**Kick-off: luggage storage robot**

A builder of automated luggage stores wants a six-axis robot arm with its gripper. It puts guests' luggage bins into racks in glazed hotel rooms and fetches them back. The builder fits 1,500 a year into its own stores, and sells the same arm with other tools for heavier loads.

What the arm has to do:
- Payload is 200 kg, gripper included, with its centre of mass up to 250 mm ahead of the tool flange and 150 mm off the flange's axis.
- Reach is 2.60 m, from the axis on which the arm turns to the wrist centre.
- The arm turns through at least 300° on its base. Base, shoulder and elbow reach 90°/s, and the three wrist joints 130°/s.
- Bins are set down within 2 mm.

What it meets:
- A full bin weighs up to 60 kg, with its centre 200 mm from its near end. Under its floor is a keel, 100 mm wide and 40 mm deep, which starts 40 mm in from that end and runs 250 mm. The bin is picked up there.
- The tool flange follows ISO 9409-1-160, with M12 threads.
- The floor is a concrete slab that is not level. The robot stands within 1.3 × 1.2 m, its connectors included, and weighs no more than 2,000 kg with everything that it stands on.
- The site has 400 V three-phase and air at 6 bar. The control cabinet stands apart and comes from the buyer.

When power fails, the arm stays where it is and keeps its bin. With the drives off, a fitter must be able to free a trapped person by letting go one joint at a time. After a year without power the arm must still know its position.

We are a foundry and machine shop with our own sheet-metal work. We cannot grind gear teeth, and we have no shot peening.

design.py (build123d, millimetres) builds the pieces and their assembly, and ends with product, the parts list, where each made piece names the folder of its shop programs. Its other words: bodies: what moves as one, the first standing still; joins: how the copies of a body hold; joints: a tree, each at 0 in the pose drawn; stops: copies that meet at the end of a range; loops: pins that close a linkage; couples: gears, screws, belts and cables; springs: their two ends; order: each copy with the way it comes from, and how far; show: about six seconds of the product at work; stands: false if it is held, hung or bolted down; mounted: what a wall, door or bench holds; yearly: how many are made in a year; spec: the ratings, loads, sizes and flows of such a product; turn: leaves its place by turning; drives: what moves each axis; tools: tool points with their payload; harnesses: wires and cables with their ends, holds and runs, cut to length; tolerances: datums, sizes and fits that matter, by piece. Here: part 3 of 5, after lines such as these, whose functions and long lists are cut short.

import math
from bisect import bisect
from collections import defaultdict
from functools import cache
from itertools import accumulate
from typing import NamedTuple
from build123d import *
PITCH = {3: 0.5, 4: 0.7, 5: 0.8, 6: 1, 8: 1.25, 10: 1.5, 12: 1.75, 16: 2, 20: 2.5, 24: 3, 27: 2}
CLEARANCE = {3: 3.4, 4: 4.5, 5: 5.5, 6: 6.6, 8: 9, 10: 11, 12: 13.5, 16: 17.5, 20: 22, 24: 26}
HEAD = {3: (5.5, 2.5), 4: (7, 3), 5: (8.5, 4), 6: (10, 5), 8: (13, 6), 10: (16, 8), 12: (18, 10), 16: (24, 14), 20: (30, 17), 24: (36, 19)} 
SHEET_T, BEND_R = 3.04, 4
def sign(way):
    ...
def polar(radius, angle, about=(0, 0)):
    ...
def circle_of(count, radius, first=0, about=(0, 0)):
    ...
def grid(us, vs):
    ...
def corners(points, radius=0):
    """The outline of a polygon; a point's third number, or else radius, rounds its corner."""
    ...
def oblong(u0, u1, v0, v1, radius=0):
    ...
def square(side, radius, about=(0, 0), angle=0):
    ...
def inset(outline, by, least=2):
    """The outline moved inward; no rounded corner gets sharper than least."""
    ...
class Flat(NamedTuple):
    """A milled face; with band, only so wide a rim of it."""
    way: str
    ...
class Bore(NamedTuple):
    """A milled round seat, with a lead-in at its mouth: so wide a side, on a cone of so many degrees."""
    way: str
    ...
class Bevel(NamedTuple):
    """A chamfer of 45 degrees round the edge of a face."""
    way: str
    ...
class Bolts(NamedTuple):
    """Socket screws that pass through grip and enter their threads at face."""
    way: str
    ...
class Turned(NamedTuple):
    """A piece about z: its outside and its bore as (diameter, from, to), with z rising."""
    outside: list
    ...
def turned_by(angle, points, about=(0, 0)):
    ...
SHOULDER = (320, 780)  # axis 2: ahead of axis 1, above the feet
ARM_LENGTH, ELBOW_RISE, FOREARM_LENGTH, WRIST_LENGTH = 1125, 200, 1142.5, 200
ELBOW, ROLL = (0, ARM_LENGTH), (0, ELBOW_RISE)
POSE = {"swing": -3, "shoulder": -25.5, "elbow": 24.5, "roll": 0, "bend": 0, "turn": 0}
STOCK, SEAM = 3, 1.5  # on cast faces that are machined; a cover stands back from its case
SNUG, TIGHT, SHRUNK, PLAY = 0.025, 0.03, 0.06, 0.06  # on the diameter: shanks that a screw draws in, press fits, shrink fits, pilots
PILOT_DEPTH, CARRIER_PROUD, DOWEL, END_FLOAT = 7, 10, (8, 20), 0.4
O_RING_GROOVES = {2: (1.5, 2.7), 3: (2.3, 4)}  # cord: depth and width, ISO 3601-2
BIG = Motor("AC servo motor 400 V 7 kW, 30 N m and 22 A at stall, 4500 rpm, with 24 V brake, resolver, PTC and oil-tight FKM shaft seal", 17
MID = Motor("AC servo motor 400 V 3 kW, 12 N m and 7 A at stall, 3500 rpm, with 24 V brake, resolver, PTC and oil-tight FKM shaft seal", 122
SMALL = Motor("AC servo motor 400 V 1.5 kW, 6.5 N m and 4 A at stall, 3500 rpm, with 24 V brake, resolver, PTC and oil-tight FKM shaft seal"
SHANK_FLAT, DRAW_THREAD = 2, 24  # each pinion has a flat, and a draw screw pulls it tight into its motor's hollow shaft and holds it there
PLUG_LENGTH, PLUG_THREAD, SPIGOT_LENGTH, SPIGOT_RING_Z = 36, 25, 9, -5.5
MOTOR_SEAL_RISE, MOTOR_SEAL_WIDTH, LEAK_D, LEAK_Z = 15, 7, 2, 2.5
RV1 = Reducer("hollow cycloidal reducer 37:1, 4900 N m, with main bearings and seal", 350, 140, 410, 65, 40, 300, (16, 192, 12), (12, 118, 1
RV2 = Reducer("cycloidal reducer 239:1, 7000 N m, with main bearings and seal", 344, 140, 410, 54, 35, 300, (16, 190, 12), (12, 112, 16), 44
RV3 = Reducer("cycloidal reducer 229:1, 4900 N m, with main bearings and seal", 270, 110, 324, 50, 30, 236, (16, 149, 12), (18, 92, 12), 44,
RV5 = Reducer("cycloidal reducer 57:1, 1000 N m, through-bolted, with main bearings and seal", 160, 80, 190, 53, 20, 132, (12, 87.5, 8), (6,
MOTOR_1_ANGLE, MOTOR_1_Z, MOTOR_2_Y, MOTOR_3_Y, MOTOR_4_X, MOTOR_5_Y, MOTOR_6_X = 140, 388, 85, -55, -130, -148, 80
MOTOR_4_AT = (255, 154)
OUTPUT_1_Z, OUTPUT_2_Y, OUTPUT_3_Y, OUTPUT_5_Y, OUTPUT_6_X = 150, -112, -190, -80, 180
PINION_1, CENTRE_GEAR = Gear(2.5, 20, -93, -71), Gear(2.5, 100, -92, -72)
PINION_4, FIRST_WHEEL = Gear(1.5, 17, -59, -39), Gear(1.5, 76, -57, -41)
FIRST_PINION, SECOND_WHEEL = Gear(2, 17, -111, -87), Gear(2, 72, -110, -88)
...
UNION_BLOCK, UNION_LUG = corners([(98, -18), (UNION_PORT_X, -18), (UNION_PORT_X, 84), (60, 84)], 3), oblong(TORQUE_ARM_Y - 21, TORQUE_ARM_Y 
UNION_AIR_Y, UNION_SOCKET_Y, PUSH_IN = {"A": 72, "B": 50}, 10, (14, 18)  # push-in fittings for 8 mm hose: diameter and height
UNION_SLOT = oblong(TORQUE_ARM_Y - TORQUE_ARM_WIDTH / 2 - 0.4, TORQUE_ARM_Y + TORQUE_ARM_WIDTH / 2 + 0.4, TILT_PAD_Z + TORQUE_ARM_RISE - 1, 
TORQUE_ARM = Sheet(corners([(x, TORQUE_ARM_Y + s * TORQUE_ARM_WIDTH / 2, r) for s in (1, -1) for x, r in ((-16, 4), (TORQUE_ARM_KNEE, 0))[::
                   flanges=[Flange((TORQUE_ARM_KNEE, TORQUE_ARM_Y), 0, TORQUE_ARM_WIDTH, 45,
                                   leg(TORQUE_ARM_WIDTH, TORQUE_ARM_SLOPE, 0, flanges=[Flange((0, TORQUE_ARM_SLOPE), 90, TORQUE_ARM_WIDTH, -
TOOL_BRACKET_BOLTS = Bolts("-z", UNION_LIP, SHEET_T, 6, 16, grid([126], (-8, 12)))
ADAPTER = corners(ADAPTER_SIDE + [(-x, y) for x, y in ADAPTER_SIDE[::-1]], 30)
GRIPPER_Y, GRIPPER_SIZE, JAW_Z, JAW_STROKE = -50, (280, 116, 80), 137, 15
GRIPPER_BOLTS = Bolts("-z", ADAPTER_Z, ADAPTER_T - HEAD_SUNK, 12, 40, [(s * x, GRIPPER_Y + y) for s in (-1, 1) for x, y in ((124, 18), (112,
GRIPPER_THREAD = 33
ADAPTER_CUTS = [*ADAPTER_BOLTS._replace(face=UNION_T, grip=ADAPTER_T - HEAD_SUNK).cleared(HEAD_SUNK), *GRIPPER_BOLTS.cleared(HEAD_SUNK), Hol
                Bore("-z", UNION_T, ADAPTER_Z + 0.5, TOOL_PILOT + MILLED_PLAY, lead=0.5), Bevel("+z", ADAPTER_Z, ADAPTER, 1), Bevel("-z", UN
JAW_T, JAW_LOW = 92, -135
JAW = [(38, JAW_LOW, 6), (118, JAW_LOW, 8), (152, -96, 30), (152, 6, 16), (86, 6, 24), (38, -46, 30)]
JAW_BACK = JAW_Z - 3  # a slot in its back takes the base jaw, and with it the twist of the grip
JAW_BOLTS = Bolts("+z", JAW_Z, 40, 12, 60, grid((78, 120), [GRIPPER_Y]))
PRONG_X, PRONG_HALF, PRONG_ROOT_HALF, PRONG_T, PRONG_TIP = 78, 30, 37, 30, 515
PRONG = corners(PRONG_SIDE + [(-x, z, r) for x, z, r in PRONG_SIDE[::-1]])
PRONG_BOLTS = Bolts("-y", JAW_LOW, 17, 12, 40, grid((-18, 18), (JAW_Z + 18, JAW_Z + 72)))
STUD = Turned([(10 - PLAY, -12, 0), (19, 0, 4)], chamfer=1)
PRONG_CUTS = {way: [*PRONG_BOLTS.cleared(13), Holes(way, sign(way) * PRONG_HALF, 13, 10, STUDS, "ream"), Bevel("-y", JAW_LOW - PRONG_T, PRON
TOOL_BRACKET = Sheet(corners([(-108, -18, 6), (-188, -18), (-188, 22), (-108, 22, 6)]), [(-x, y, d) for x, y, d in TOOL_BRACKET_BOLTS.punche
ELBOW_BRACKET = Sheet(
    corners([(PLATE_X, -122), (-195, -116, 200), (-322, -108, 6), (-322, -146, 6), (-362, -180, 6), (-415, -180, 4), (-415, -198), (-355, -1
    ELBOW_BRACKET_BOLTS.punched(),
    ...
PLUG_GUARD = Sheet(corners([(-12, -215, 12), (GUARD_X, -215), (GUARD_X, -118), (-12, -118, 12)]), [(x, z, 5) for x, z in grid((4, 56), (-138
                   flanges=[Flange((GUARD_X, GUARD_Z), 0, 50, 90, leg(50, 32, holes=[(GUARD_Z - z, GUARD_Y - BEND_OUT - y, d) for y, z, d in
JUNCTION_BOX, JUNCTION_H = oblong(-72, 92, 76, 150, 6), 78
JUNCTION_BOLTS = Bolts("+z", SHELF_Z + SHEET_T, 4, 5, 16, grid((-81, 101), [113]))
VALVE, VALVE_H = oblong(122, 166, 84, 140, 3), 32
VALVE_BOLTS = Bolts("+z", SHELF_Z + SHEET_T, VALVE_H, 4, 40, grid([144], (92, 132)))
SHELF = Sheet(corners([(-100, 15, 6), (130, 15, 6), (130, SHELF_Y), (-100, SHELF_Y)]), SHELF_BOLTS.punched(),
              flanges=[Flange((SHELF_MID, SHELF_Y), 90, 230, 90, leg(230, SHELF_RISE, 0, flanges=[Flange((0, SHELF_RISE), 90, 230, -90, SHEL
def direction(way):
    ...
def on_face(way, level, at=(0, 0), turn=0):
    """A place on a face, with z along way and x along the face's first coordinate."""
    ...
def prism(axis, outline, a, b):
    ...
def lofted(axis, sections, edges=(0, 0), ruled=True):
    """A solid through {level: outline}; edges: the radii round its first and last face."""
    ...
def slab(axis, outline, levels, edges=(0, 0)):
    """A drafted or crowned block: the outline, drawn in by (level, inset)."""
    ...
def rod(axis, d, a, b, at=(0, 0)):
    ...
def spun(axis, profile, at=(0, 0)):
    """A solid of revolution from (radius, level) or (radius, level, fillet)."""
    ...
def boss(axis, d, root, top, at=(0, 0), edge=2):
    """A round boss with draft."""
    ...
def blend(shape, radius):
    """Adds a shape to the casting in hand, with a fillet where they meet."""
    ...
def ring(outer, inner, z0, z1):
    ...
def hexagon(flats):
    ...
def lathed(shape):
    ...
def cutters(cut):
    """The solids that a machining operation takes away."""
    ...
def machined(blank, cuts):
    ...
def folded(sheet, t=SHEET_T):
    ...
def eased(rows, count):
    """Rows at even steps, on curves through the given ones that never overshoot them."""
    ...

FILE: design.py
def make_cable_tube():
    return machined(lathed(CABLE_TUBE) - ring(TUBE_D, *TUBE_GROOVE), TUBE_BOLTS.cleared())


def make_connector_box():
    return folded(CONNECTOR_BOX)


def make_box_lid():
    return folded(BOX_LID)


# ---------------------------------------------------------------- frame
def side_wall_section(rear, inner, rear_y, crown, front_y):
    return corners([(rear, inner, 6), (SIDE_WALL_FRONT, inner, 3), (SIDE_WALL_FRONT, front_y, 3), ((rear + SIDE_WALL_FRONT) / 2 + 4, crown, 1.5 * (SIDE_WALL_FRONT - rear) - 24), (rear, rear_y, 12)])


def cradle_arm_section(radius, rear, front, low, heel):
    return [(*PIVOT, radius), (rear + heel, low + heel, heel), (front - heel, low + heel, heel), (front - heel - 2, 524, heel)]

@cache
def frame_casting():
    with BuildPart() as skirt:
        add(spun("z", SKIRT))
        blend(slab("z", square(BIG.flange + 8, 22, MOTOR_1_AT, MOTOR_1_ANGLE), [(330, 0), (MOTOR_1_Z + STOCK, 2)], (6, 0)), 5)
        blend(boss("y", 42, 215, FRAME_OIL_Y + STOCK, FRAME_OIL), 2)
        add(Rot(0, 0, PLAQUE_ANGLE) * prism("x", PLAQUE, 215, 250) & rod("z", 2 * NECK_R + 12, 280, 330))
    with BuildPart() as wall:
        add(lofted("z", {row[0]: side_wall_section(*row[1:]) for row in eased(SIDE_WALL, 22)}, ruled=False))
        add([spun("y", [(0, 205), (18, 205), (13, SIDE_TAPS.top, 2), (0, SIDE_TAPS.top)], at) for at in SIDE_TAPS.spots])
    with BuildPart() as frame:
        add(lofted("y", {y: inset(CHEEK, by) for y, by in CHEEK_LEVELS}, ruled=False))
        blend(slab("y", TOP_LUG, [(-54, 2), (0, 0), (LIFTING_TAP.top, 1)], (3, 3)), 3)
        blend([boss("y", 30, 45, CHEEK_TAPS.top, at) for at in CHEEK_TAPS.spots], 4)
        blend(spun("y", RIM, SHOULDER) & prism("y", RIM_TOP, 0, 100), 3)
        add(slab("y", CHEEK, CHEEK_SEAM) & prism("y", CHEEK_FRONT, -20, 20))
        add(skirt.part)
        add(slab("y", square(BIG.flange + 10, 24, SHOULDER), [(45, 0), (MOTOR_2_Y + STOCK, 2)]))
        for web in (REAR_WEB, FRONT_WEB):
            add(lofted("z", {z: corners(p, 5) for z, p in web.items()}, ruled=False))
        add(slab("y", COVER, [(30, -8), (COVER_Y + STOCK, -2)]))
        add(boss("x", 30, RECESS_VENT.top - 16, RECESS_VENT.top, RECESS_VENT.spots[0]))
        add(wall.part)
        add(slab("y", KNEE, [(-50, 0), (KNEE_Y, 3)], (0, 5)))
        add(slab("y", HAUNCH, [(-50, 0), (HAUNCH_Y, 4)], (0, 8)))
        add(slab("y", HOSE_LUG, [(-45, 2), (0, 0), (HOSE_LUG_Y + STOCK, 1)], (4, 0)))
        add(slab("z", PIN_BOSS, [(PIN_BOSS_Z[0] - STOCK, 2), (PIN_BOSS_Z[1], 0)], (6, 14)))
        add(boss("x", PIN_CAP[2], 380, PIN_CAP[0], (0, PIN_CAP[1])))
        add([slab("y", lug, [(-30, -1), (STOP_LUG_Y, 0)]) for lug in (FRONT_STOP, REAR_STOP)])
        add(slab("x", CHEEK_PAD, [(530, -1), (CHEEK_PAD_X, 0)], (0, 2)))
        cradle, room = (lofted("y", {y: corners(p, r) for y, p in rows.items()}) for rows, r in ((CRADLE, 12), (CRADLE_ROOM, 8)))
        cradle += lofted("y", {y: oblong(rear, front, CRADLE_GUSSET_Z, top, 10) for y, (rear, front, top) in CRADLE_GUSSET.items()})
        room -= [rod("z", CRADLE_WINDOW_D - 6, 300, level, at) for at, level in CRADLE_WINDOWS.items()]
        add(cradle - [room, *(rod("z", CRADLE_WINDOW_D, 390, 480, at) for at in CRADLE_WINDOWS)])
        for way, face in PIVOT_FACES.items():
            add(lofted("y", {face - sign(way) * depth: cradle_arm_section(*row) for depth, *row in CRADLE_ARM}, ruled=False))
        add(slab("y", CRADLE_LEDGE, [(-20, 0), (CRADLE_LEDGE_Y, 1)], (0, 2)))
        add(slab("z", square(BIG.flange + 8, 22, MOTOR_1_AT, MOTOR_1_ANGLE), [(330, 0), (MOTOR_1_Z + STOCK, 2)], (6, 0)))
        add([boss("x", 24, 115, x, at) for x, at in ((FRAME_CLAMP_X, FRAME_CLAMP), (HAUNCH_CLAMP_X, HAUNCH_CLAMP))])
        # Cored rooms
        add(spun("z", SKIRT_ROOM), mode=Mode.SUBTRACT)
        add([rod("z", 112, 300, 400), rod("z", 110, 300, 400, MOTOR_1_AT)], mode=Mode.SUBTRACT)
        add(spun("y", [(0, -140), (228, -140), (228, -110), (202, -110), (202, CASE_2_BOLTS.face - STOCK), (168, CASE_2_BOLTS.face - STOCK), (168, 27), (150, 34), (55, 36), (55, 100), (0, 100)], SHOULDER), mode=Mode.SUBTRACT)
        seat_wall = prism("z", PIN_BOSS, STOP_SEAT.top, STOP_SEAT.floor + STOP_SEAT_ROOF)
        add(slab("y", CHEEK_ROOM, [(-44, 0), (14, 2)], (5, 5)) - seat_wall, mode=Mode.SUBTRACT)
        add(slab("y", HAUNCH, [(-30, 19), (HAUNCH_Y - 5, 18)]) - seat_wall, mode=Mode.SUBTRACT)
        add(slab("y", COVER, [(RECESS_Y + STOCK, RECESS_WALL - 4), (COVER_Y + 10, RECESS_WALL)], (5, 0)), mode=Mode.SUBTRACT)
        add(slab("y", BOX_ROOM, [(0, 0), (RECESS_Y - 16, 2)], (0, 8)) - seat_wall, mode=Mode.SUBTRACT)
        add(rod("x", RECESS_HOLE[2], 20, 135, RECESS_HOLE[:2]), mode=Mode.SUBTRACT)
    return frame.part


def make_frame():
    return machined(frame_casting(), FRAME_CUTS)


def make_stop_pin():
    return machined(lathed(STOP_PIN), [])


def make_board_cover():
    return folded(BOARD_COVER)


def make_battery_lid():
    return folded(BATTERY_LID)


def make_cover_gasket():
    return folded(COVER_GASKET, FOAM_T)


def make_lid_gasket():
    return folded(LID_GASKET, FOAM_T)


def make_button_membrane():
    return folded(BUTTON_MEMBRANE, MEMBRANE_T)


def make_button_guard():
    return folded(BUTTON_GUARD)


def make_hose_bracket():
    return folded(HOSE_BRACKET)


def make_hose_bar():
    return folded(HOSE_BAR)


def make_hose_mast():
    return folded(HOSE_MAST, MAST_T)


def bare_board(size):
    with BuildPart() as board:
        with BuildSketch():
            Rectangle(*size)
            with Locations(*board_holes(size)):
                Circle(BOARD_HOLE / 2, mode=Mode.SUBTRACT)
        extrude(amount=BOARD_T)
    return board.part


def make_measurement_board():
    return bare_board(SMB_SIZE)


def make_brake_board():
    return bare_board(BRAKE_BOARD_SIZE)


# ---------------------------------------------------------------- balancer
def drum_skin():
    with BuildPart() as skin:
        add(spun("z", DRUM))
        blend([boss("y", 112, s * 120, s * (TRUNNION_Y + STOCK), edge=6) for s in (1, -1)], 4)
        add(slab("y", DRUM_LUG, [(-11, 1), (0, 0), (11, 1)], (2, 2)))
        add(GREASE_WAY * boss("z", 18, NIPPLE_REACH - 22, NIPPLE_REACH))
    return skin.part


def drum_room():
    with BuildPart() as room:
        add(spun("z", DRUM_ROOM))
        add([boss("y", 76, s * 160, s * 148) for s in (1, -1)], mode=Mode.SUBTRACT)
    return room.part


def make_balancer_drum():
    return machined(drum_skin() - drum_room() - [GREASE_WAY * hole for cut in GREASE_CUTS for hole in cutters(cut)], DRUM_CUTS)


def make_end_plate():
    return folded(END_PLATE, END_PLATE_T)


def make_end_cap():
    return machined(lathed(END_CAP), [END_CAP_RECESS, *END_CAP_BOLTS.cleared()])


def make_guide_bush():
    return machined(lathed(GUIDE) - [ring(WIPER_D, *GUIDE_GROOVE), *(rod("z", *pocket) for pocket in GUIDE_POCKETS)], GUIDE_HOLES)


def make_piston_rod():
    return machined(lathed(ROD), ROD_FLATS)


def make_piston():
    return machined(spun("z", PISTON), PISTON_CUTS)


def eye_casting():
    wide = EYE_HALF + 2
    return slab("y", EYE_OUTLINE, [(-wide, 1), (0, 0), (wide, 1)]) - spun("y", [(0, -wide), (37, -wide), (36, 0), (37, wide), (0, wide)])


def make_rod_eye():
    return machined(eye_casting(), EYE_CUTS)


def make_eye_pin():
    return machined(lathed(EYE_PIN), [EYE_PULLER])


def make_eye_spacer():
    return machined(lathed(EYE_SPACER), [])


def make_pivot_pin():
    return machined(lathed(PIVOT_PIN), [PIVOT_PULLER])


# ---------------------------------------------------------------- lower arm
def arm_section(rear, front, inner, outer, banded):
    """A flat inner face, flanks drafted from the parting, and a crowned back."""
    wide, deep, (high, band) = front - rear, ARM_PARTING - outer, ARM_SEAM
    seam = [(by, ARM_PARTING + y, 0) for by, y in ((2, band + 4), (0.5 - high, band), (-high, 0), (0.5 - high, -band), (1.2, -band - 3))] if banded else [(0, ARM_PARTING, 0)]
    half = [(0.16 * (inner - ARM_PARTING), inner, 0.2 * (inner - ARM_PARTING)), *seam, (0.07 * deep, outer + 0.32 * deep, 0.25 * deep), (0.24 * wide, outer, 0.3 * deep)]
    return corners([(front - by, y, r) for by, y, r in half] + [(rear + by, y, r) for by, y, r in half[::-1]])


def arm_body(wall=0):
    rows = []
    for k, (z, rear, front, inner, outer) in enumerate(ARM_ROWS):
        centre = min(max(z, 0), ARM_LENGTH)
        shrink = 1 - wall / math.hypot(z - centre, (front - rear) / 2)
        middle, half = (front + rear) / 2, (front - rear) / 2 * shrink
        rows.append((centre + (z - centre) * shrink, middle - half, middle + half, inner - wall, outer + wall))
    return lofted("z", {row[0]: arm_section(*row[1:], banded=not wall) for row in eased(rows, 36)}, ruled=False)


@cache
def arm_skin():
    with BuildPart() as skin:
        add(arm_body())
        blend(slab("y", DAMPER_BOSS, [(-175, -6), (DAMPER_Y + 2, 4)], (0, 6)), 12)
        add(slab("y", ELBOW_BOSS, [(-200, -2), (ELBOW_DAMPER_Y + 2, 0)], (0, 3)))
        add([slab("y", block, [(floor - 4, -1), (floor + ABUTMENT_H, 0)]) for block, floor in ABUTMENTS])
        blend([boss("y", 24, ARM_FACE - 5, ARM_FACE + 10, at) for at in set(ARM_PADS + ARM_CLAMPS)], 5)
        add([boss("y", 2 * radius, ARM_PARTING + 10, face + PILOT_DEPTH + STOCK, at) for at, face, radius, _, _ in HUBS])
        add([boss("y", r.carrier - 3 * STOCK, face + 20, face + STOCK, at) for r, (at, face, *_) in zip((RV2, RV3), HUBS)], mode=Mode.SUBTRACT)
        add(slab("y", EAR, [(BALANCER_Y - EAR_HALF, 2), (ARM_PARTING, 0), (BALANCER_Y + EAR_HALF, 3)], (6, 6)))
        add(slab("y", oblong(130, ARM_PAD_BOLTS.face, 735, 775, 12), [(-259, 2), (ARM_PARTING, 0), (-221, 0.3)]))
    return skin.part


@cache
def arm_room():
    with BuildPart() as room:
        add(arm_body(ARM_WALL))
        add([rod("y", 2 * radius - 6, face, floor, at) for at, face, radius, floor, _ in HUBS], mode=Mode.SUBTRACT)
        add([boss("y", 24, ARM_FACE, ARM_FACE - 20, at) for at in ARM_CLAMPS], mode=Mode.SUBTRACT)
        add(prism("y", inset(EAR, 4), BALANCER_Y - EAR_HALF + 2, BALANCER_Y + EAR_HALF), mode=Mode.SUBTRACT)
        add(prism("y", inset(ELBOW_BOSS, -14), ARM_FACE, ELBOW_DAMPER_Y - 26), mode=Mode.SUBTRACT)
        add(rod("x", 30, 135, 175, ARM_PAD_BOLTS.spots[0]), mode=Mode.SUBTRACT)
        add([spun("y", [(0, floor), (well, floor, 5), (well, -440), (0, -440)], at) for at, _, _, floor, well in HUBS])
        add([prism("y", [(x, z - WINDOW_RUN, WINDOW_R), (x, z + WINDOW_RUN, WINDOW_R)], ARM_FACE - 30, ARM_FACE + 40) for x, z in WINDOWS])
        add(prism("y", EYE_SLOT, BALANCER_Y - ROD_D / 2 - ROD_ROOM, BALANCER_Y + ROD_D / 2 + ROD_ROOM))
        add([boss("y", EYE_PAD_D, BALANCER_Y + s * (EAR_HALF - 20), BALANCER_Y + s * (SLOT_HALF - STOCK), EYE) for s in (1, -1)], mode=Mode.SUBTRACT)
    return room.part


def make_lower_arm():
    return machined(arm_skin() - arm_room(), ARM_CUTS)


def make_cable_bracket():
    return folded(CABLE_BRACKET)


# ---------------------------------------------------------------- arm house
def case_sections(outline, rows):
    return {x: [(y, z, r - inner - (outer - inner) * (y / outline[-1][0]) ** 4) for y, z, r in outline] for x, inner, outer in rows}


@cache
def house_casting():
    with BuildPart() as house:
        add(spun("x", BARREL, ROLL))
        add(lofted("x", case_sections(GEAR_CASE, CASE_ROWS), ruled=False))
        blend(slab("z", TOP_PAD, [(275, 0), (HOUSE_TOP + STOCK, 2)]), 6)
        blend(slab("z", HOUSE_CLAMP_PAD, [(300, 0), (HOUSE_CLAMP_Z, 2)], (0, 3)), 3)
        add(slab("y", HOUSE_WEB, [(-120, 0), (-66, 2)], (6, 8)))
        add(spun("y", DISC))
        add(slab("y", square(24, 4, CASE_LUG.spots[0]), [(CASE_LUG.top - 100, 0), (CASE_LUG.top, 1)]))
        add([slab("y", ELBOW_STOP, [(-100, -1), (ELBOW_STOP_Y, 0)]), prism("x", GUSSET, *GUSSET_X)])
        add(slab("x", square(MID.flange + 3, 14, MOTOR_4_AT), MOTOR_4_BLOCK))
        add(slab("y", oblong(-88, 88, -158, 85, 26), [(-75, 0), (MOTOR_3_Y + STOCK, 1)]))
        # Cored rooms
        add(spun("x", BARREL_ROOM, ROLL), mode=Mode.SUBTRACT)
        add(slab("x", GEAR_ROOM, [(CASE_X - 10, 0), (CASE_WALL_X, 1)], (0, 3)), mode=Mode.SUBTRACT)
        add(spun("y", [(0, -140), (160, -140), (160, CASE_3_BOLTS.face - STOCK), (132, CASE_3_BOLTS.face - STOCK), (132, -81), (50, -81), (50, -45), (0, -45)]), mode=Mode.SUBTRACT)
    return house.part


def make_arm_house():
    return machined(house_casting(), HOUSE_CUTS + ROLL_SEATS)


def gear_cover_skin():
    with BuildPart() as skin:
        add(lofted("x", case_sections(GEAR_CASE, GEAR_COVER_ROWS), (0, 8)))
        add(boss("x", 2 * CAP_R + 2, -268, GEAR_COVER_X - STOCK, ROLL))
        add(slab("x", oblong(COVER_CLAMP[1] - 20, COVER_CLAMP[1] + 20, COVER_CLAMP_Z - STOCK, 60, 6), [(CASE_X + STOCK, 0), (-244, 1)], (0, 3)))
    return skin.part


def gear_cover_room():
    with BuildPart() as room:
        add(lofted("x", case_sections(GEAR_ROOM, GEAR_COVER_ROOM), (0, 6)))
        add([boss("x", d + 18, GEAR_COVER_X + 6, MOTOR_4_X + LAY_REAR, at) for d, at in LAY_BORES], mode=Mode.SUBTRACT)
        add([boss("x", 25, GEAR_COVER_X + 6, CASE_X + 31, at) for at in GEAR_COVER_BOLTS.spots], mode=Mode.SUBTRACT)
        add(boss("x", 92, GEAR_COVER_X + 30, GEAR_COVER_X - 20, ROLL))
        add(boss("x", 239, CASE_X + 2 * STOCK, CASE_X - 6, ROLL))  # the screw bosses are relieved for the roll gear
    return room.part


def make_gear_cover():
    return machined(gear_cover_skin() - gear_cover_room(), GEAR_COVER_CUTS)


def cap_form(wall=0):
    """The cap's outside, or with wall its inside: a drum with three flutes for the screws."""
    with BuildPart() as form:
        add(spun("z", [(0, -wall), (CAP_R - wall, -wall), (CAP_R - 5 - wall, CAP_DEPTH - wall, 22 - wall), (0, CAP_DEPTH - wall)]))
        for angle in (0, 120, 240):
            add(Rot(0, 0, angle) * slab("z", [(108, 0, 9 + wall), (135, 0, 14 + wall)], [(CAP_WALL - 3 * wall, 0.2 * wall), (CAP_DEPTH + 2, -5.5)], (CAP_WALL / 2, 0)), mode=Mode.SUBTRACT)
            if wall:
                fillet([e for e in edges(Select.NEW) if e.center().Z > 0], wall / 2)
    return form.part


def cap_openings():
    return [rod("z", CLEARANCE[5], -1, CAP_WALL + 1, at) for at in circle_of(3, 108)] + [slab("z", [(0, 0, 26), (*polar(135, 222), 26)], [(40, 0), (CAP_DEPTH + 2, -3)])]


def make_cable_cap():
    outside, inside = cap_form(), cap_form(CAP_WALL)
    with BuildPart() as cap:
        add(outside)
        add([inside, *cap_openings()], mode=Mode.SUBTRACT)
    return cap.part


def make_tail_bracket():
    return folded(TAIL_BRACKET)


def make_elbow_bracket():
    return folded(ELBOW_BRACKET)

def make_plug_guard():
    return folded(PLUG_GUARD)


def make_shelf():
    return folded(SHELF)


# ---------------------------------------------------------------- gears
def tooth_outline(gear):
    """Involute teeth of 20 degrees, one of them on +x."""
    pitch = gear.module * gear.teeth / 2
    base, root, tip = pitch * math.cos(math.radians(20)), pitch - 1.25 * gear.module, pitch + gear.module

    def involute(r):
        return math.tan(a := math.acos(min(base / r, 1))) - a

    def flank(r, middle, side):
        return Vector(*polar(r, middle + side * math.degrees((math.pi * gear.module - gear.backlash) / (4 * pitch) + involute(pitch) - involute(r))), gear.z0)

    start, edges = max(base, root), []
    spans = [(0, 0.08, 0.3), (0.3, 0.6, 1)] if gear.teeth < 60 else [(0, 0.5, 1)]
    for k in range(gear.teeth):
        a, b = 360 * k / gear.teeth, 360 * (k + 1) / gear.teeth
        edges += [Edge.make_three_point_arc(*(flank(start + (tip - start) * f, a, side) for f in span)) for side in (-1, 1) for span in spans]
        edges += [Edge.make_line(flank(root, a, side), flank(start, a, side)) for side in (-1, 1) if start > root]
        edges += [Edge.make_line(flank(tip, a, -1), flank(tip, a, 1)), Edge.make_line(flank(root, a, 1), flank(root, b, -1))]
    return Face(Wire(edges))


def toothed(blank, gear):
    teeth = Solid.extrude(tooth_outline(gear), (0, 0, gear.z1 - gear.z0))
    steps = [(gear.module * (gear.teeth - 2.6), *step[1:]) if step == gear.blank else step for step in blank.outside]
    with BuildPart() as wheel:
        add([teeth, lathed(blank._replace(outside=steps, bore=[]))] if len(steps) > 1 else teeth, clean=False)
        if bore := blank.line(inner=True):
            add(spun("z", [(0, bore[0][1]), *bore, (0, bore[-1][1])]), mode=Mode.SUBTRACT, clean=False)
    return wheel.part


def keyway_top(key):
    width, height, length, depth, d, middle = KEYS[key]
    return d / 2 - depth + height + 0.3


def keyed(wheel, key):
    with BuildPart() as piece:
        add(wheel)
        add(prism("z", oblong(0, keyway_top(key), -KEYS[key][0] / 2, KEYS[key][0] / 2), -150, 0), mode=Mode.SUBTRACT)
    return piece.part


def keyseat(key, shift=0):
    width, height, length, depth, d, middle = KEYS[key]
    return Flat("+x", d / 2 - depth, [(0, shift + middle + s * (length - width) / 2, width / 2) for s in (-1, 1)], depth + 0.5)


def shank_flat(step):
    d, z0, z1 = step
    return Flat("+x", round(d) / 2 - SHANK_FLAT, oblong(-20, 20, z0 + 3, z1 + 8, 7), SHANK_FLAT + 0.5)


def make_swing_pinion():
    return machined(toothed(PINION_1_BLANK, PINION_1), [shank_flat(shank(BIG)), *DRAW_1.cleared(DRAW_1.head - PINION_1.z0)])


def make_centre_gear():
    return keyed(toothed(CENTRE_GEAR_BLANK, CENTRE_GEAR), "centre")


def make_roll_pinion():
    return machined(toothed(PINION_4_BLANK, PINION_4), [shank_flat(shank(MID)), *DRAW_4.cleared()])


def make_first_wheel():
    return keyed(toothed(FIRST_WHEEL_BLANK, FIRST_WHEEL), "first")


def make_first_shaft():
    return machined(toothed(FIRST_SHAFT, FIRST_PINION), [keyseat("first")])


def make_second_wheel():
    return keyed(toothed(SECOND_WHEEL_BLANK, SECOND_WHEEL), "second")


def make_second_shaft():
    return machined(toothed(SECOND_SHAFT, SECOND_PINION), [keyseat("second")])


def make_eccentric_bush():
    return machined(lathed(ECCENTRIC), ECCENTRIC_CUTS)


def make_roll_gear():
    return machined(keyed(toothed(ROLL_GEAR_BLANK, ROLL_GEAR), "roll"), [GEAR_PULLER])


def make_bend_pinion():
    return machined(toothed(PINION_5_BLANK, PINION_5), [shank_flat(shank(MID)), *DRAW_5.cleared()])


def make_idler():
    return machined(toothed(IDLER_BLANK, IDLER), [Bore("-z", *IDLER_GROOVE[1:], IDLER_GROOVE[0])])


def make_idler_pin():
    return machined(lathed(IDLER_PIN), IDLER_BOLT.tapped())


def make_bend_wheel():
    return keyed(toothed(BEND_WHEEL_BLANK, BEND_WHEEL), "bend")


def make_bend_shaft():
    return machined(lathed(BEND_SHAFT), [keyseat("bend"), shank_flat(BEND_SHAFT.outside[-1])])


# ---------------------------------------------------------------- forearm and wrist
def make_forearm_shaft():
    return machined(lathed(FOREARM_SHAFT._replace(bore=[])) - rod("z", *FOREARM_SHAFT.bore[0]), [keyseat("roll", MOTOR_4_X), *SHAFT_CUTS])


def make_preload_ring():
    return machined(lathed(PRELOAD_RING), [])


def forearm_skin():
    with BuildPart() as skin:
        add(spun("z", FOREARM_TUBE))
        blend(slab("x", [(0, FOREARM_PAD_Z - 12, 20), (0, FOREARM_PAD_Z + 12, 20)], [(88, 0), (FOREARM_PAD_X, 2)], (0, 2)), 3)
        blend(slab("x", [(0, 385, 36), (0, 440, 36)], [(85, 0), (112, 3)], (0, 3)), 3)
    return skin.part


def forearm_room():
    with BuildPart() as room:
        add(spun("z", FOREARM_ROOM))
        add(boss("x", 16, 92, FOREARM_BOSS_X, (0, FOREARM_PAD_Z)), mode=Mode.SUBTRACT)
    return room.part


def make_forearm_tube():
    casting = forearm_skin() - forearm_room()
    pilot = (WRIST_PILOT - MILLED_PLAY) / 2
    with BuildPart() as tube:
        add(casting)
        add(spun("z", [(0, WRIST_FACE + 4), (pilot, WRIST_FACE + 4), (pilot, WRIST_FACE), (130, WRIST_FACE), (130, WRIST_FACE + 12), (0, WRIST_FACE + 12)]), mode=Mode.SUBTRACT)
    return machined(tube.part, FOREARM_CUTS)


@cache
def fork_casting():
    with BuildPart() as fork:
        add(lofted("y", {y: fork_section(*row) for y, row in FORK_ROWS.items()}, ruled=False))
        blend(spun("x", FORK_NECK), 12)
        add(slab("z", oblong(THROAT_X, 250, CHEEK_RIGHT, CHEEK_LEFT, 45), [(-140, -14), (-100, 0), (100, 0), (140, -14)]), mode=Mode.SUBTRACT)
        add(slab("y", BEND_STOP, [(CHEEK_LEFT + 2, -0.5), (BEND_STOP_Y, 0)]))
        # Cored rooms
        add(slab("y", CABLE_SIDE, [(CABLE_ROOM_Y, 19), (FORK_LEFT + 10, 17)], (4, 0)), mode=Mode.SUBTRACT)
        add(slab("y", FORK_SIDE, [(GEAR_ROOM_Y, 18), (FORK_RIGHT - 10, 17)]), mode=Mode.SUBTRACT)
        add(lofted("y", FORK_ROOM), mode=Mode.SUBTRACT)
        add(prism("y", inset(MOTOR_WINDOW, STOCK), FORK_RIGHT, -110), mode=Mode.SUBTRACT)
        add(boss("y", 70, GEAR_ROOM_Y + 2, GEAR_ROOM_Y - STOCK, IDLER_AT))
        add(rod("x", 160, FORK_REAR - 10, -420), mode=Mode.SUBTRACT)
        add([slab("y", SUPPORT_BOSS, [(CABLE_ROOM_Y - 2, 0), (130, 1)], (0, 4)), boss("y", 18, CABLE_ROOM_Y - 2, CHEEK_CLAMP.top, CHEEK_CLAMP.spots[0])])
        add([rod("y", 90, CHEEK_LEFT - 5, 140), rod("y", RV5.body - 2 * STOCK, FORK_RIGHT, CHEEK_RIGHT + 5)], mode=Mode.SUBTRACT)
    return fork.part


def make_wrist_fork():
    return machined(fork_casting(), FORK_CUTS)


def cable_cover_skin():
    return slab("y", CABLE_SIDE, [(FORK_LEFT - STOCK, SEAM), (FORK_LEFT + 14, 3), (CABLE_COVER_Y, 36)], (0, 10))


def cable_cover_room():
    return slab("y", CABLE_SIDE, [(FORK_LEFT - 30, 20), (FORK_LEFT - STOCK, 18), (FORK_LEFT + 15, 21), (CABLE_COVER_Y - 8, 40)], (0, 6))


def make_cable_cover():
    return machined(cable_cover_skin() - cable_cover_room(), CABLE_COVER_CUTS)


def bend_cover_skin():
    with BuildPart() as skin:
        add(slab("y", FORK_SIDE, [(FORK_RIGHT + STOCK, SEAM), (FORK_RIGHT - 20, 3), (BEND_COVER_Y + 3, 22)], (0, 8)))
        add([boss("y", 120, BEND_COVER_Y + 8, BEND_COVER_Y), slab("y", COVER_PLAQUE, [(BEND_COVER_Y + 4, 0), (BEND_COVER_Y + 1, 2)])])
    return skin.part


def bend_cover_room():
    with BuildPart() as room:
        add(slab("y", inset(FORK_SIDE, BEND_ROOM_INSET), [(FORK_RIGHT + 30, 1), (FORK_RIGHT + STOCK, 0), (FORK_RIGHT - 19, 1), (BEND_COVER_Y + 10, 7)], (0, 4)))
        add([boss("y", 60, BEND_COVER_Y + 6, -188), *(boss("y", 22, BEND_COVER_Y + 6, -190, at) for at in BEND_OIL.spots)], mode=Mode.SUBTRACT)
    return room.part


def make_bend_cover():
    return machined(bend_cover_skin() - bend_cover_room(), BEND_COVER_CUTS)


def make_motor_plate():
    return machined(prism("y", MOTOR_PLATE, GEAR_ROOM_Y, MOTOR_5_Y), MOTOR_PLATE_CUTS)


def tilt_casting():
    with BuildPart() as tilt:
        add(slab("y", TILT_SIDE, [(OUTPUT_5_Y - STOCK, 0), (0, -2), (76, 0)], (2, 8)))
        blend(boss("y", 92, 70, TILT_LEFT + STOCK), 6)
        blend(spun("x", TILT_NOSE), 4)
        add([slab("y", outline, [(70, -0.5), (top, 0)]) for outline, top in ((BEND_PAD, BEND_DAMPER_Y + 2), (BEND_RIB, TILT_LEFT - 6))])
        add([slab("z", TILT_PAD, [(s * (TILT_PAD_Z - 10), 0), (s * TILT_PAD_Z, 1)], (0, 2)) for s in (1, -1)])
        add([prism("x", square(122, 14), -100, MOTOR_6_X + 1), prism("x", oblong(-61, 61, -90, 90), -100, -26)], mode=Mode.SUBTRACT)
        add([rod("x", 18, MOTOR_6_X - STOCK, MOTOR_6_X + 1, at) for at in MOTOR_6_BOLTS.spots])
        add(spun("y", [(r, OUTPUT_5_Y + y) for r, y in ((63, 0), (73, 4), (73, -PILOT_DEPTH - STOCK), (63, -PILOT_DEPTH - STOCK))]))
        add(spun("x", [(0, MOTOR_6_X), (42, MOTOR_6_X), (SMALL.spigot / 2 - STOCK, MOTOR_6_X + 8), (SMALL.spigot / 2 - STOCK, 120), (0, 120)]), mode=Mode.SUBTRACT)  # its cone leads the motor's O-ring in
    return tilt.part


def make_tilt_housing():
    return machined(tilt_casting(), TILT_CUTS)


def make_support_shaft():
    return machined(lathed(SUPPORT_SHAFT), [CARRIER_CLAMP])


def make_tool_disc():
    return machined(lathed(TOOL_DISC), DISC_CUTS)


# ---------------------------------------------------------------- tool
def make_centring_ring():
    return machined(lathed(CENTRING_RING), [])


def make_adapter_plate():
    return machined(prism("z", ADAPTER, UNION_T, ADAPTER_Z), ADAPTER_CUTS)


def jaw_outline(side):
    return corners([(side * x, y, r) for x, y, r in JAW])


def jaw_bolts(side):
    return JAW_BOLTS._replace(spots=[(side * x, y) for x, y in JAW_BOLTS.spots])


def prong_bolts(side):
    return PRONG_BOLTS._replace(spots=[(side * PRONG_X + x, z) for x, z in PRONG_BOLTS.spots])


def jaw_cuts(side):
    slot = Flat("-z", JAW_Z, oblong(*sorted((side * 20, side * 170)), GRIPPER_Y - 24.05, GRIPPER_Y + 24.05, 12))
    return [slot, *jaw_bolts(side).cleared(JAW_T - JAW_BOLTS.grip, 24), *prong_bolts(side).tapped(), Bevel("+z", JAW_Z + JAW_T, jaw_outline(side), 4)]


def make_left_jaw():
    return machined(prism("z", jaw_outline(1), JAW_BACK, JAW_Z + JAW_T), jaw_cuts(1))


def make_right_jaw():
    return machined(prism("z", jaw_outline(-1), JAW_BACK, JAW_Z + JAW_T), jaw_cuts(-1))


def make_left_prong():
    return machined(prism("y", PRONG, JAW_LOW - PRONG_T, JAW_LOW), PRONG_CUTS["-x"])


def make_right_prong():
    return machined(prism("y", PRONG, JAW_LOW - PRONG_T, JAW_LOW), PRONG_CUTS["+x"])


def make_grip_stud():
    return machined(lathed(STUD), [])


def make_torque_arm():
    return folded(TORQUE_ARM)


def make_tool_bracket():
    return folded(TOOL_BRACKET)


# ---------------------------------------------------------------- bought parts
def make_screw(size, length):
    head, key = HEAD[size]
    with BuildPart() as screw:
        add(spun("z", [(0, -length), (size / 2 - 0.6, -length), (size / 2, 0.6 - length), (size / 2, 0), (head / 2, 0), (head / 2, 0.9 * size), (0.44 * head, size), (0, size)]))
        add(prism("z", hexagon(key), 0.45 * size, size), mode=Mode.SUBTRACT)
    return screw.part


def make_round(*steps, bore=0):
    """A washer, seal, pin, ring or plug from its steps (diameter, from, to)."""
    return machined(lathed(Turned(list(steps), [(bore, steps[0][1], steps[-1][2])] if bore else [])), [])


def make_diamond_pin():
    """Its head bears on two lands 1 wide, so it clocks a piece and still gives 0.2 each way along the line of centres."""
    d, length = DOWEL
    with BuildPart() as pin:
        add(make_round((d + 0.015, 0, length / 2), (d - PLAY, length / 2, length)))  # the shank is n6
        with PolarLocations(0, 2):
            add(prism("z", corners([(0.3 * d, 0), (0.5, -d / 2), (d, -d / 2), (d, d / 2), (0.5, d / 2)]), length / 2, length), mode=Mode.SUBTRACT)
    return pin.part


def make_socket_plug(*steps, key):
    with BuildPart() as plug:
        add(lathed(Turned(list(steps), chamfer=0.8)))
        add(prism("z", hexagon(key), steps[-1][2] - 5, steps[-1][2]), mode=Mode.SUBTRACT)
    return plug.part


def make_ring(size, outer, ball=0):
    bore, outside, width = BEARINGS[size]
    race = bore + 0.32 * (outside - bore)
    with BuildPart() as raceway:
        add(make_round((outside, 0, width), bore=race + 0.04) if outer else make_round((race, 0, width), bore=bore))
        if ball:  # the row of balls, drawn with the inner ring, holds the outer ring by its groove
            with Locations((0, 0, width / 2)):
                Torus(race / 2, ball / 2 + (0.05 if outer else 0), mode=Mode.SUBTRACT if outer else Mode.ADD)
    return raceway.part


def make_key(width, height, length):
    with BuildPart() as key:
        with BuildSketch(Plane.YZ):
            SlotOverall(length, width, rotation=90)
        extrude(amount=height)
    return key.part


def make_nut(flats, thread, height):
    return machined(prism("z", hexagon(flats), 0, height), [Bore("+z", height, 0, thread)])


def make_lock_nut(size):
    flats, steel, height = {4: (7, 3.2, 5), 5: (8, 4.7, 6.2), 6: (10, 5.2, 7)}[size]
    with BuildPart() as nut:
        add([make_nut(flats, size, steel), ring(0.9 * flats, size, steel, height)])
    return nut.part


def make_o_ring(bore, cord):
    with BuildPart() as o_ring:
        Torus((bore + cord) / 2, cord / 2)
    return o_ring.part


def make_grommet(bore):
    return make_round((32, -3, 0), (PLUG_THREAD + 0.5, 0, SHEET_T), (32, SHEET_T, SHEET_T + 3), bore=bore)


def make_circlip(outside, inside, thickness):
    with BuildPart() as circlip:
        add(ring(outside, inside, 0, thickness))
        add(prism("z", oblong(0, outside, -inside / 8, inside / 8), 0, thickness), mode=Mode.SUBTRACT)
        add([rod("z", thickness + 0.5, 0, thickness, polar((outside + inside) / 4, a)) for a in (-20, 20)], mode=Mode.SUBTRACT)
    return circlip.part


def make_shaft_nut():
    with BuildPart() as nut:
        add(ring(120, 90, 0, 16))
        with PolarLocations(60, 4):
            Box(8, 10, 40, mode=Mode.SUBTRACT)
    return nut.part


def make_standoff(height):
    with BuildPart() as standoff:
        add([prism("z", hexagon(7), 0, height), rod("z", 4, -7, 0)])
        add(rod("z", 4, height - 9, height), mode=Mode.SUBTRACT)
    return standoff.part


def make_clamp(bore, post):
    """A lined two-piece clamp round x, on a post with an M6 stud."""
    with BuildPart() as clamp:
        add([rod("x", bore + 8, -10, 10, (0, post)), prism("z", hexagon(11), 0, post), rod("z", 6, -8, 0)])
        with Locations((0, 0, post)):
            Box(12, bore + 14, 8)
        add(rod("x", bore, -10, 10, (0, post)), mode=Mode.SUBTRACT)
    return clamp.part


def make_union_shaft():
    return machined(lathed(UNION_SHAFT), [Bore("-z", 0, 5.5, TOOL_PILOT + 0.1), *UNION_PIN_HOLES, *ADAPTER_BOLTS.from_thread_side()])


def make_union_ring():
    bore, z0, z1 = UNION_RING.bore[0]
    with BuildPart() as union:
        add([lathed(UNION_RING), *(prism("z", lug, z0, z1) for lug in (UNION_BLOCK, UNION_LUG))])
        add([rod("x", PUSH_IN[0], UNION_PORT_X, UNION_PORT_X + PUSH_IN[1], (y, UNION_T / 2)) for y in UNION_AIR_Y.values()])
        add([rod("z", bore, z0, z1), prism("z", UNION_SLOT, z0, z0 + 18)], mode=Mode.SUBTRACT)
        add([rod("z", TOOL_BRACKET_BOLTS.size, z0, z0 + 16, at) for at in TOOL_BRACKET_BOLTS.spots], mode=Mode.SUBTRACT)
    return union.part


def make_damper(size, floor, screw=8):
    block = slab("z", oblong(-size[0] / 2, size[0] / 2, -size[1] / 2, size[1] / 2, 6), [(0, 0), (size[2], 1)], (0, 3))
    return machined(block, Bolts("+z", 0, floor, screw, 0, [(0, 0)]).cleared(size[2] - floor, 2 * screw))


def motor_outline(motor, by=0):
    """An octagon; the medium motor is square, with a flute down each corner for its screws."""
    if motor is MID:
        half, flute = motor.body / 2, motor.circle / math.sqrt(8) - HEAD[motor.screw][0] / 2 - 2
        return inset(corners([(*turned_by(90 * k, [p[:2]])[0], p[2]) for k in range(4) for p in ((half, flute - 3, 3), (flute, flute, 8), (flute - 3, half, 3))]), by)
    half, cut = motor.body / 2, motor.body - (motor.circle / 2 - HEAD[motor.screw][0] / 2 - 2.5) * math.sqrt(2)
    quarter = [(half, half - cut), (half - cut, half)]
    return inset(corners([p for k in range(4) for p in (polar(math.hypot(*q), bearing_to((0, 0), q) + 90 * k) for q in quarter)], 4), by)


def groove(seat, cord, z):
    depth, width = O_RING_GROOVES[cord]
    return ring(seat + 1, seat - 2 * depth, z - width / 2, z + width / 2)


def motor_seal_seat(m):
    return m.shaft + MOTOR_SEAL_RISE, -SPIGOT_LENGTH, MOTOR_SEAL_WIDTH - SPIGOT_LENGTH


def make_motor_seal(m):
    return make_round(motor_seal_seat(m), bore=m.shaft - 1.6)  # the lip's free size


def make_motor_housing(m):
    half, rear, seam = m.body / 2, m.length - 12, m.length - 62
    with BuildPart() as housing:
        add([prism("z", square(m.flange, 0.1 * m.flange), 0, m.flange_t), prism("z", motor_outline(m, 1.5), m.flange_t, rear), lathed(Turned([(m.spigot - PLAY, -SPIGOT_LENGTH, 1)], chamfer=1))])
        add([prism("z", motor_outline(m), m.flange_t, seam - 1), prism("z", motor_outline(m), seam + 1, rear)])
        if m is not MID:
            with PolarLocations(half, 4), Locations(*[(0, y * m.body, (m.flange_t + seam) / 2) for y in (-0.18, 0.18)]):
                Box(7, 5, seam - m.flange_t - 16, mode=Mode.SUBTRACT)
            with Locations(*[(-half, y * m.body, (m.flange_t + seam) / 2) for y in (-0.12, -0.06, 0, 0.06, 0.12)]):  # cooling ribs, opposite the socket
                Box(7, 3, seam - m.flange_t - 16, mode=Mode.SUBTRACT)
        add(prism("x", square(44, 6, (0, m.socket_z)), half - 4, half + 6))
        add(prism("x", oblong(-0.24 * m.body, 0.24 * m.body, rear - 34, rear - 4, 3), -half - 1.5, 2 - half))  # the lid of the spare cable entry, and its screws
        add([rod("x", 6, -half - 3, -half, (y * m.body, rear - 26)) for y in (-0.19, 0.19)])
        add([rod("z", m.body - 18, m.flange_t + 4, rear), rod("z", m.shaft + 22, 4, m.flange_t + 4), rod("z", m.shaft + 0.2, -SPIGOT_LENGTH, 4), rod("x", m.socket, half - 5, half + 6, (0, m.socket_z))], mode=Mode.SUBTRACT)
        add([rod("z", *motor_seal_seat(m)), rod("z", m.shaft + 8, -SPIGOT_LENGTH, 4), rod("x", LEAK_D, -m.flange / 2, 0, (0, LEAK_Z))], mode=Mode.SUBTRACT)
        add([groove(m.spigot, 2, SPIGOT_RING_Z), *(rod("z", CLEARANCE[m.screw], 0, m.flange_t, at) for at in circle_of(4, m.circle / 2, 45))], mode=Mode.SUBTRACT)
    return housing.part

def make_motor_cover(m):
    with BuildPart() as cover:
        add(slab("z", motor_outline(m), [(m.length - 12, 0), (m.length, 1)], (0, 1.5 if m is MID else 3)))
        with Locations(Pos(0, 0, m.length)), PolarLocations(m.body / 2 - 6, 4, 14):
            Cylinder(4, 6)
        add(rod("z", m.body - 24, m.length - 12, m.length - 4), mode=Mode.SUBTRACT)
    return cover.part


def shank_of(motor, z0, z1, over=0):
    """The shank with a flat that fits a motor's hollow shaft; z0 is at the shaft's mouth."""
    flat = prism("z", oblong(motor.bore / 2 - SHANK_FLAT, 20, -20, 20), z0 + math.copysign(3, z1 - z0), z1)
    return rod("z", motor.bore + over, z0, z1) - flat


def draw_thread(m):
    screw = m.draw_screw(0, 0)
    return screw.size, screw.face, screw.face + DRAW_THREAD


def make_motor_rotor(m):
    with BuildPart() as rotor:
        add(lathed(Turned([(m.shaft, -m.nose, m.flange_t + 20), (0.55 * m.body, m.flange_t + 20, 0.56 * m.length), (m.shaft, 0.56 * m.length, 0.9 * m.length)])))
        add([shank_of(m, -m.nose, m.bore_depth - m.nose), rod("z", *draw_thread(m))], mode=Mode.SUBTRACT)
    return rotor.part


def make_motor_stator(m):
    return make_round((m.body - 30, m.flange_t + 6, m.flange_t + 20), (m.body - 18, m.flange_t + 20, 0.56 * m.length), (m.body - 30, 0.56 * m.length, 0.62 * m.length), bore=0.55 * m.body + 1.6)


def make_motor_bearing(m):
    return make_round((m.shaft + 22, 4, m.flange_t + 2), bore=m.shaft + 0.04)


def make_motor_brake(m):
    return make_round((m.body - 18, 0.64 * m.length, 0.69 * m.length), (m.body - 34, 0.69 * m.length, 0.82 * m.length), bore=m.shaft + 0.04)


def make_motor_resolver(m):
    return make_round((m.shaft + 24, 0.82 * m.length, 0.9 * m.length), bore=m.shaft + 0.6)


def main_bearing_seats(r):
    """The main bearings' width, and where each begins."""
    width = round(r.length / 6)
    return width, (-CARRIER_PROUD - 10 - width, 30 - r.length)


def make_reducer_case(r):
    width, seats = main_bearing_seats(r)
    flange = (-r.flange_from - r.flange_t, -r.flange_from)
    with BuildPart() as case:
        add(lathed(Turned([(r.body - PLAY, -r.length, flange[0]), (r.flange, *flange), (r.body - PLAY, flange[1], -CARRIER_PROUD)], [(r.carrier + 1, -r.length, -CARRIER_PROUD)], 1)))
        add([ring(r.carrier + 16, r.carrier, z, z + width) for z in seats] + [ring(r.carrier + 14, r.carrier, -CARRIER_PROUD - 7, -CARRIER_PROUD)], mode=Mode.SUBTRACT)
        add([rod("z", CLEARANCE[r.case_screws[2]], *flange, at) for at in r.case_spots()], mode=Mode.SUBTRACT)
        add(groove(r.body, *r.ring), mode=Mode.SUBTRACT)
    return case.part


def make_main_bearing(r):
    return make_round((r.carrier + 16, 0, main_bearing_seats(r)[0]), bore=r.carrier - 20 + 0.04)


def make_reducer_seal(r):
    return make_round((r.carrier + 14, -CARRIER_PROUD - 7, -CARRIER_PROUD), bore=r.carrier - 1.8)  # the lip's free size


def carrier_threads(r):
    return [] if r is RV5 else r.carrier_spots(first=180 / r.carrier_screws[0]), r.carrier_screws[2], 2 * r.carrier_screws[2]


def make_reducer_carrier(r):
    (width, seats), (spots, size, depth), rear = main_bearing_seats(r), carrier_threads(r), 25 - r.length
    with BuildPart() as carrier:
        add(lathed(Turned([(r.carrier - PLAY, rear, 0)], chamfer=1)))
        if r is not RV5:  # the three crankshafts' spur gears
            planet = (r.carrier - r.input_d) / 2 - 6
            add([rod("z", planet, rear - 16, rear, at) for at in circle_of(3, (planet + r.input_d) / 2 + 0.2)])
        add([ring(r.carrier + 2, r.carrier - 20, z - 0.02, z + width + 0.02) for z in seats] + [rod("z", size, -depth, 0, at) for at in spots], mode=Mode.SUBTRACT)
        add([rod("z", r.input_d + PLAY, rear, -12), rod("z", DOWEL[0], -DOWEL[1] / 2 - 1, 0, r.pin)], mode=Mode.SUBTRACT)
        if r in (RV1, RV5):  # these two carry their input gear themselves
            add(rod("z", r.input_d + 9, -30.05, -21.95), mode=Mode.SUBTRACT)
        if r is RV1:  # its bore is open, so an anvil backs the sleeve while the centre gear is pressed on
            add([rod("z", r.input_d + PLAY, rear, 0), rod("z", CARRIER_OIL_D, rear, 0, SUMP_DRAIN.spots[0]), ring(DECK_RING + 7, DECK_RING - 1, -O_RING_GROOVES[3][0], 0)], mode=Mode.SUBTRACT)
        if r is RV5:
            add([rod("z", CLEARANCE[CARRIER_5_BOLTS.size], rear, 0, at) for at in CARRIER_5_BOLTS.spots], mode=Mode.SUBTRACT)
    return carrier.part


def input_steps(r, reach):
    return [(r.input_d, -reach, -30), (r.input_d + 8, -30, -22), (r.input_d, -22, -14)]


def input_tip(r):
    return 24 - r.length


def make_input_gear(r, motor, span):
    """span: from the output face to the motor's flange."""
    mouth = motor.nose - span
    with BuildPart() as gear:
        add([lathed(Turned([(r.input_d, mouth, input_tip(r))], chamfer=1)), shank_of(motor, mouth, mouth + 2 - motor.bore_depth, SNUG)])
        add(rod("z", CLEARANCE[draw_thread(motor)[0]], mouth - motor.bore_depth, 0), mode=Mode.SUBTRACT)
    return gear.part


def make_bend_input():
    mouth = MOTOR_5_Y + BEND_SHAFT.outside[-1][1] - OUTPUT_5_Y
    with BuildPart() as gear:
        add(lathed(Turned(input_steps(RV5, -mouth))))
        add(shank_of(MID, mouth, mouth + MID.bore_depth), mode=Mode.SUBTRACT)
    return gear.part


def make_centre_sleeve():
    seat = [OUTPUT_1_Z - MOTOR_1_Z - z for z in (CENTRE_GEAR.z1, CENTRE_GEAR.z0)]
    sleeve = Turned([(CENTRE_GEAR_BLANK.bore[0][0] + TIGHT, *seat), *input_steps(RV1, -seat[1])], [(TUBE_D + 4, seat[0], -14)])
    return machined(lathed(sleeve), [keyseat("centre", sum(seat) / 2 - KEYS["centre"][-1])])


def make_motor_plug(m):
    return make_round((m.socket, -9, 0), (m.socket + 7, 0, 8), (m.socket + 3, 8, PLUG_LENGTH))


def make_long_plug():
    with BuildPart() as plug:
        add([make_round((SMALL.socket, -9, 0), (SLEEVE_D, 0, SLEEVE_LENGTH + 1)), prism("z", hexagon(SLEEVE_FLATS), SLEEVE_LENGTH, SLEEVE_LENGTH + SLEEVE_GRIP)])
        add(cutters(Bore("+z", SLEEVE_LENGTH + SLEEVE_GRIP, PLUG_LENGTH, SLEEVE_BORE, lead=2)), mode=Mode.SUBTRACT)
    return plug.part


def make_grease_nipple():
    with BuildPart() as nipple:
        add([rod("z", NIPPLE_THREAD, -6, 0), prism("z", hexagon(10), 0, 3)])
        add(spun("z", [(0, 1), (1, 1), (3, 3), (0, 3)]), mode=Mode.SUBTRACT)
    return nipple.part


def make_flange_nut():
    with BuildPart() as nut:
        add([make_nut(10, 6, EARTH_NUT_H), ring(14, 6, 0, 1.2)])
    return nut.part


def make_power_socket():
    """A heavy-duty bulkhead housing of size 16 B with its four modules."""
    with BuildPart() as socket:
        add([prism("z", oblong(-59, 59, -23, 23, 4), 0, 5), prism("z", oblong(-45, 45, -21, 21, 4), 5, 30), prism("z", oblong(-42, 42, -17, 17, 3), -12, 0)])
        add([prism("z", oblong(-40, 40, -16, 16, 2), 12, 30)] + [rod("z", CLEARANCE[POWER_BOLTS.size], 0, 5, (y - POWER_AT[0], z - POWER_AT[1])) for y, z in POWER_BOLTS.spots], mode=Mode.SUBTRACT)
    return socket.part


def make_battery():
    with BuildPart() as battery:
        with BuildSketch():
            RectangleRounded(*BATTERY_SIZE[:2], 8)
        extrude(amount=BATTERY_SIZE[2])
    return battery.part


def make_junction_box():
    with BuildPart() as box:
        add([prism("z", JUNCTION_BOX, 0, JUNCTION_H - 22), prism("z", inset(JUNCTION_BOX, 1), 0, JUNCTION_H - 10), slab("z", JUNCTION_BOX, [(JUNCTION_H - 21, 0), (JUNCTION_H, 1)], (0, 3))])
        add(prism("z", [(*at, 8) for at in JUNCTION_BOLTS.spots], 0, JUNCTION_BOLTS.grip))
        add([rod("z", CLEARANCE[5], 0, 5, at) for at in JUNCTION_BOLTS.spots], mode=Mode.SUBTRACT)
    return box.part


def make_valve():
    return machined(prism("z", VALVE, 0, VALVE_H), VALVE_BOLTS._replace(face=0).cleared())


def jaw_slide(travel=0.0, play=0.0):
    """The gripper's base jaw with its three guide teeth a side, or with travel and play its guide."""
    front = ADAPTER_Z + GRIPPER_SIZE[2]
    return [prism("x", oblong(-half - play, half + play, z0 - play, z1 + play), x0, x1 + travel)
            for half, z0, z1, x0, x1 in ((24, front - 36, JAW_Z, 58, 138), *((33, front - z - 6, front - z, 58, 138) for z in (6, 17, 28)), (10, front - 50, front - 36, 62, 92))]


def make_gripper_body():
    (wide, high, deep), guide = GRIPPER_SIZE, jaw_slide(JAW_STROKE, 0.04)
    with BuildPart() as body:
        add(lofted("z", {ADAPTER_Z + z: oblong(-wide / 2, wide / 2, by - high / 2, high / 2 - by, r) for z, by, r in ((0, 0, 34), (22, 0, 34), (34, 0, 12), (deep - 8, 0, 12), (deep, 8, 6))}))
        add(guide + [Rot(0, 0, 180) * g for g in guide] + [rod("z", 12, ADAPTER_Z, ADAPTER_Z + GRIPPER_THREAD, (x, y - GRIPPER_Y)) for x, y in GRIPPER_BOLTS.spots], mode=Mode.SUBTRACT)
        add([rod("x", 5, s * wide / 2, s * (wide / 2 - 8), at) for s in (1, -1) for at in grid((-41, 41), (ADAPTER_Z + deep - 18, ADAPTER_Z + deep - 38))], mode=Mode.SUBTRACT)  # for sensor holders
    return body.part


def make_base_jaw():
    with BuildPart() as jaw:
        add(jaw_slide())
        add([rod("z", 12, JAW_Z - 26, JAW_Z, (x, 0)) for x, _ in JAW_BOLTS.spots], mode=Mode.SUBTRACT)
    return jaw.part


def make_spring(name):
    wire_d, outside, _ = SPRINGS[name]
    return machined(ring(outside, outside - 2 * wire_d, 0, SPRING_FITTED), [])


# ---------------------------------------------------------------- the links' frames
BASE = Pos(0, 0, FEET_Z) * Rot(0, 0, 180)
FRAME = BASE * Rot(0, 0, POSE["swing"])
ARM = FRAME * Pos(SHOULDER[0], 0, SHOULDER[1]) * Rot(0, POSE["shoulder"], 0)
HOUSE = ARM * Pos(0, 0, ARM_LENGTH) * Rot(0, POSE["elbow"], 0)
FOREARM = HOUSE * on_face("+x", 0, ROLL, POSE["roll"])
FORK = HOUSE * Pos(FOREARM_LENGTH, 0, ELBOW_RISE) * Rot(POSE["roll"], 0, 0)
TILT = FORK * Rot(0, POSE["bend"], 0)
TOOL = TILT * on_face("+x", WRIST_LENGTH, turn=POSE["turn"])
EYE_AT = polar(math.hypot(*EYE), bearing_to((0, 0), EYE) - POSE["shoulder"], SHOULDER)
EYE_REACH = math.dist(PIVOT, EYE_AT)
SPRING_FITTED = SPRING_SEAT - EYE_REACH - PISTON_Z
BALANCER = FRAME * Pos(PIVOT[0], BALANCER_Y, PIVOT[1]) * Rot(0, 90 - bearing_to(PIVOT, EYE_AT), 0) * Rot(0, 0, 180)
EYE_FRAME = BALANCER * Pos(0, 0, EYE_REACH)

# ---------------------------------------------------------------- bill of pieces
WHITE, BLACK = "#ecebe4 paint", "#17181a paint"
MADE = {
    ("ductile iron", WHITE): ["Base", "Frame", "Lower arm", "Balancer drum", "Rod eye", "Arm house", "Forearm tube", "Wrist fork", "Tilt housing"],
    ("ductile iron", "steel"): ["Forearm shaft", "Piston"],
    ("aluminium A356", WHITE): ["Gear cover", "Cable cover", "Bend cover"],
    ("mild steel S235", "#55575c paint"): ["Floor plate", "Sole plate"],
    ("mild steel S235", "blackened steel"): ["Foot pad"],
    ("mild steel S235", WHITE): ["Box lid", "Connector box", "Board cover", "Battery lid", "End plate"],
    ("mild steel S235", BLACK): ["Button guard", "Hose bracket", "Hose bar", "Elbow bracket"],
    ("structural steel S355", BLACK): ["Hose mast"],
    ("mild steel S235", "zinc steel"): ["Cable bracket", "Tail bracket", "Plug guard", "Shelf", "Tool bracket", "Torque arm"],
    ("steel C45", "steel"): ["Motor plate", "Eye spacer", "Centring ring", "Preload ring", "Eccentric bush"],
    ("alloy steel 42CrMo4", "steel"): ["Eye pin", "Idler pin", "Bend shaft", "Support shaft", "Tool disc"],
    ("alloy steel 42CrMo4", "chrome"): ["Piston rod"],
    ("alloy steel 42CrMo4", WHITE): ["Pivot pin", "Stop pin"],
    ("case-hardening steel 16MnCr5", "steel"): ["Swing pinion", "Centre gear", "Roll pinion", "First wheel", "First shaft", "Second wheel", "Second shaft", "Roll gear", "Bend pinion", "Idler", "Bend wheel"],
    ("spring steel", "blackened steel"): list(SPRINGS),
    ("phosphor bronze", "bronze"): ["Guide bush"],
    ("aluminium 6061-T6", WHITE): ["End cap"],
    ("aluminium 6061-T6", "aluminium"): ["Adapter plate"],
    ("aluminium 7075-T6", "black anodised"): ["Left jaw", "Right jaw", "Left prong", "Right prong"],
    ("brass C360", "brass"): ["Grip stud"],
    ("acetal (POM)", "black plastic"): ["Cable tube"],
    ("ABS", "black plastic"): ["Cable cap"],
    ("foam", "black rubber"): ["Cover gasket", "Lid gasket"],
    ("silicone", "black rubber"): ["Button membrane"],
    ("FR4", "green plastic"): ["Measurement board"],
    ("FR4", "black plastic"): ["Brake board"],
}
pieces = {name: {"folder": name.lower().replace(" ", "_"), "material": material, "finish": finish} for (material, finish), names in MADE.items() for name in names}
places, bodies, joins, joints, couples = defaultdict(list), defaultdict(list), [], [], []


def thread(d, start, end, male=True, pitch=None):
    start, end = (p if isinstance(p, tuple) else (0, 0, p) for p in (start, end))
    return {"male": male, "d": d, "pitch": pitch or PITCH[d], "from": start, "to": end}


pieces["Piston rod"]["threads"] = [thread(*ROD.outside[0]), thread(*ROD.outside[-1])]
pieces["Piston"]["threads"] = [thread(ROD_THREAD, -ROD_END, 0, male=False)]
pieces["Rod eye"]["threads"] = [thread(ROD_THREAD, -EYE_SHANK, 40 - EYE_SHANK, male=False)]


def spot(link, *xyz):
    return [round(c, 3) for c in (link * Pos(*xyz)).position]


def toward(link, way):
    return [round(c, 7) for c in ((link * Pos(direction(way) if isinstance(way, str) else way)).position - link.position).normalized()]


def moved(link, *xyz):
    return [round(c, 3) for c in (link * Pos(*xyz)).position - link.position]


def place(name, body, where):
    """Books one copy of a piece, and gives its name."""
    places[name].append(where)
    bodies[body].append(f"{name}-{len(places[name])}")
    return bodies[body][-1]


def bought(name, title, finish="steel", **more):
    pieces.setdefault(name, {"bought": title, "finish": finish, **more})
    return name
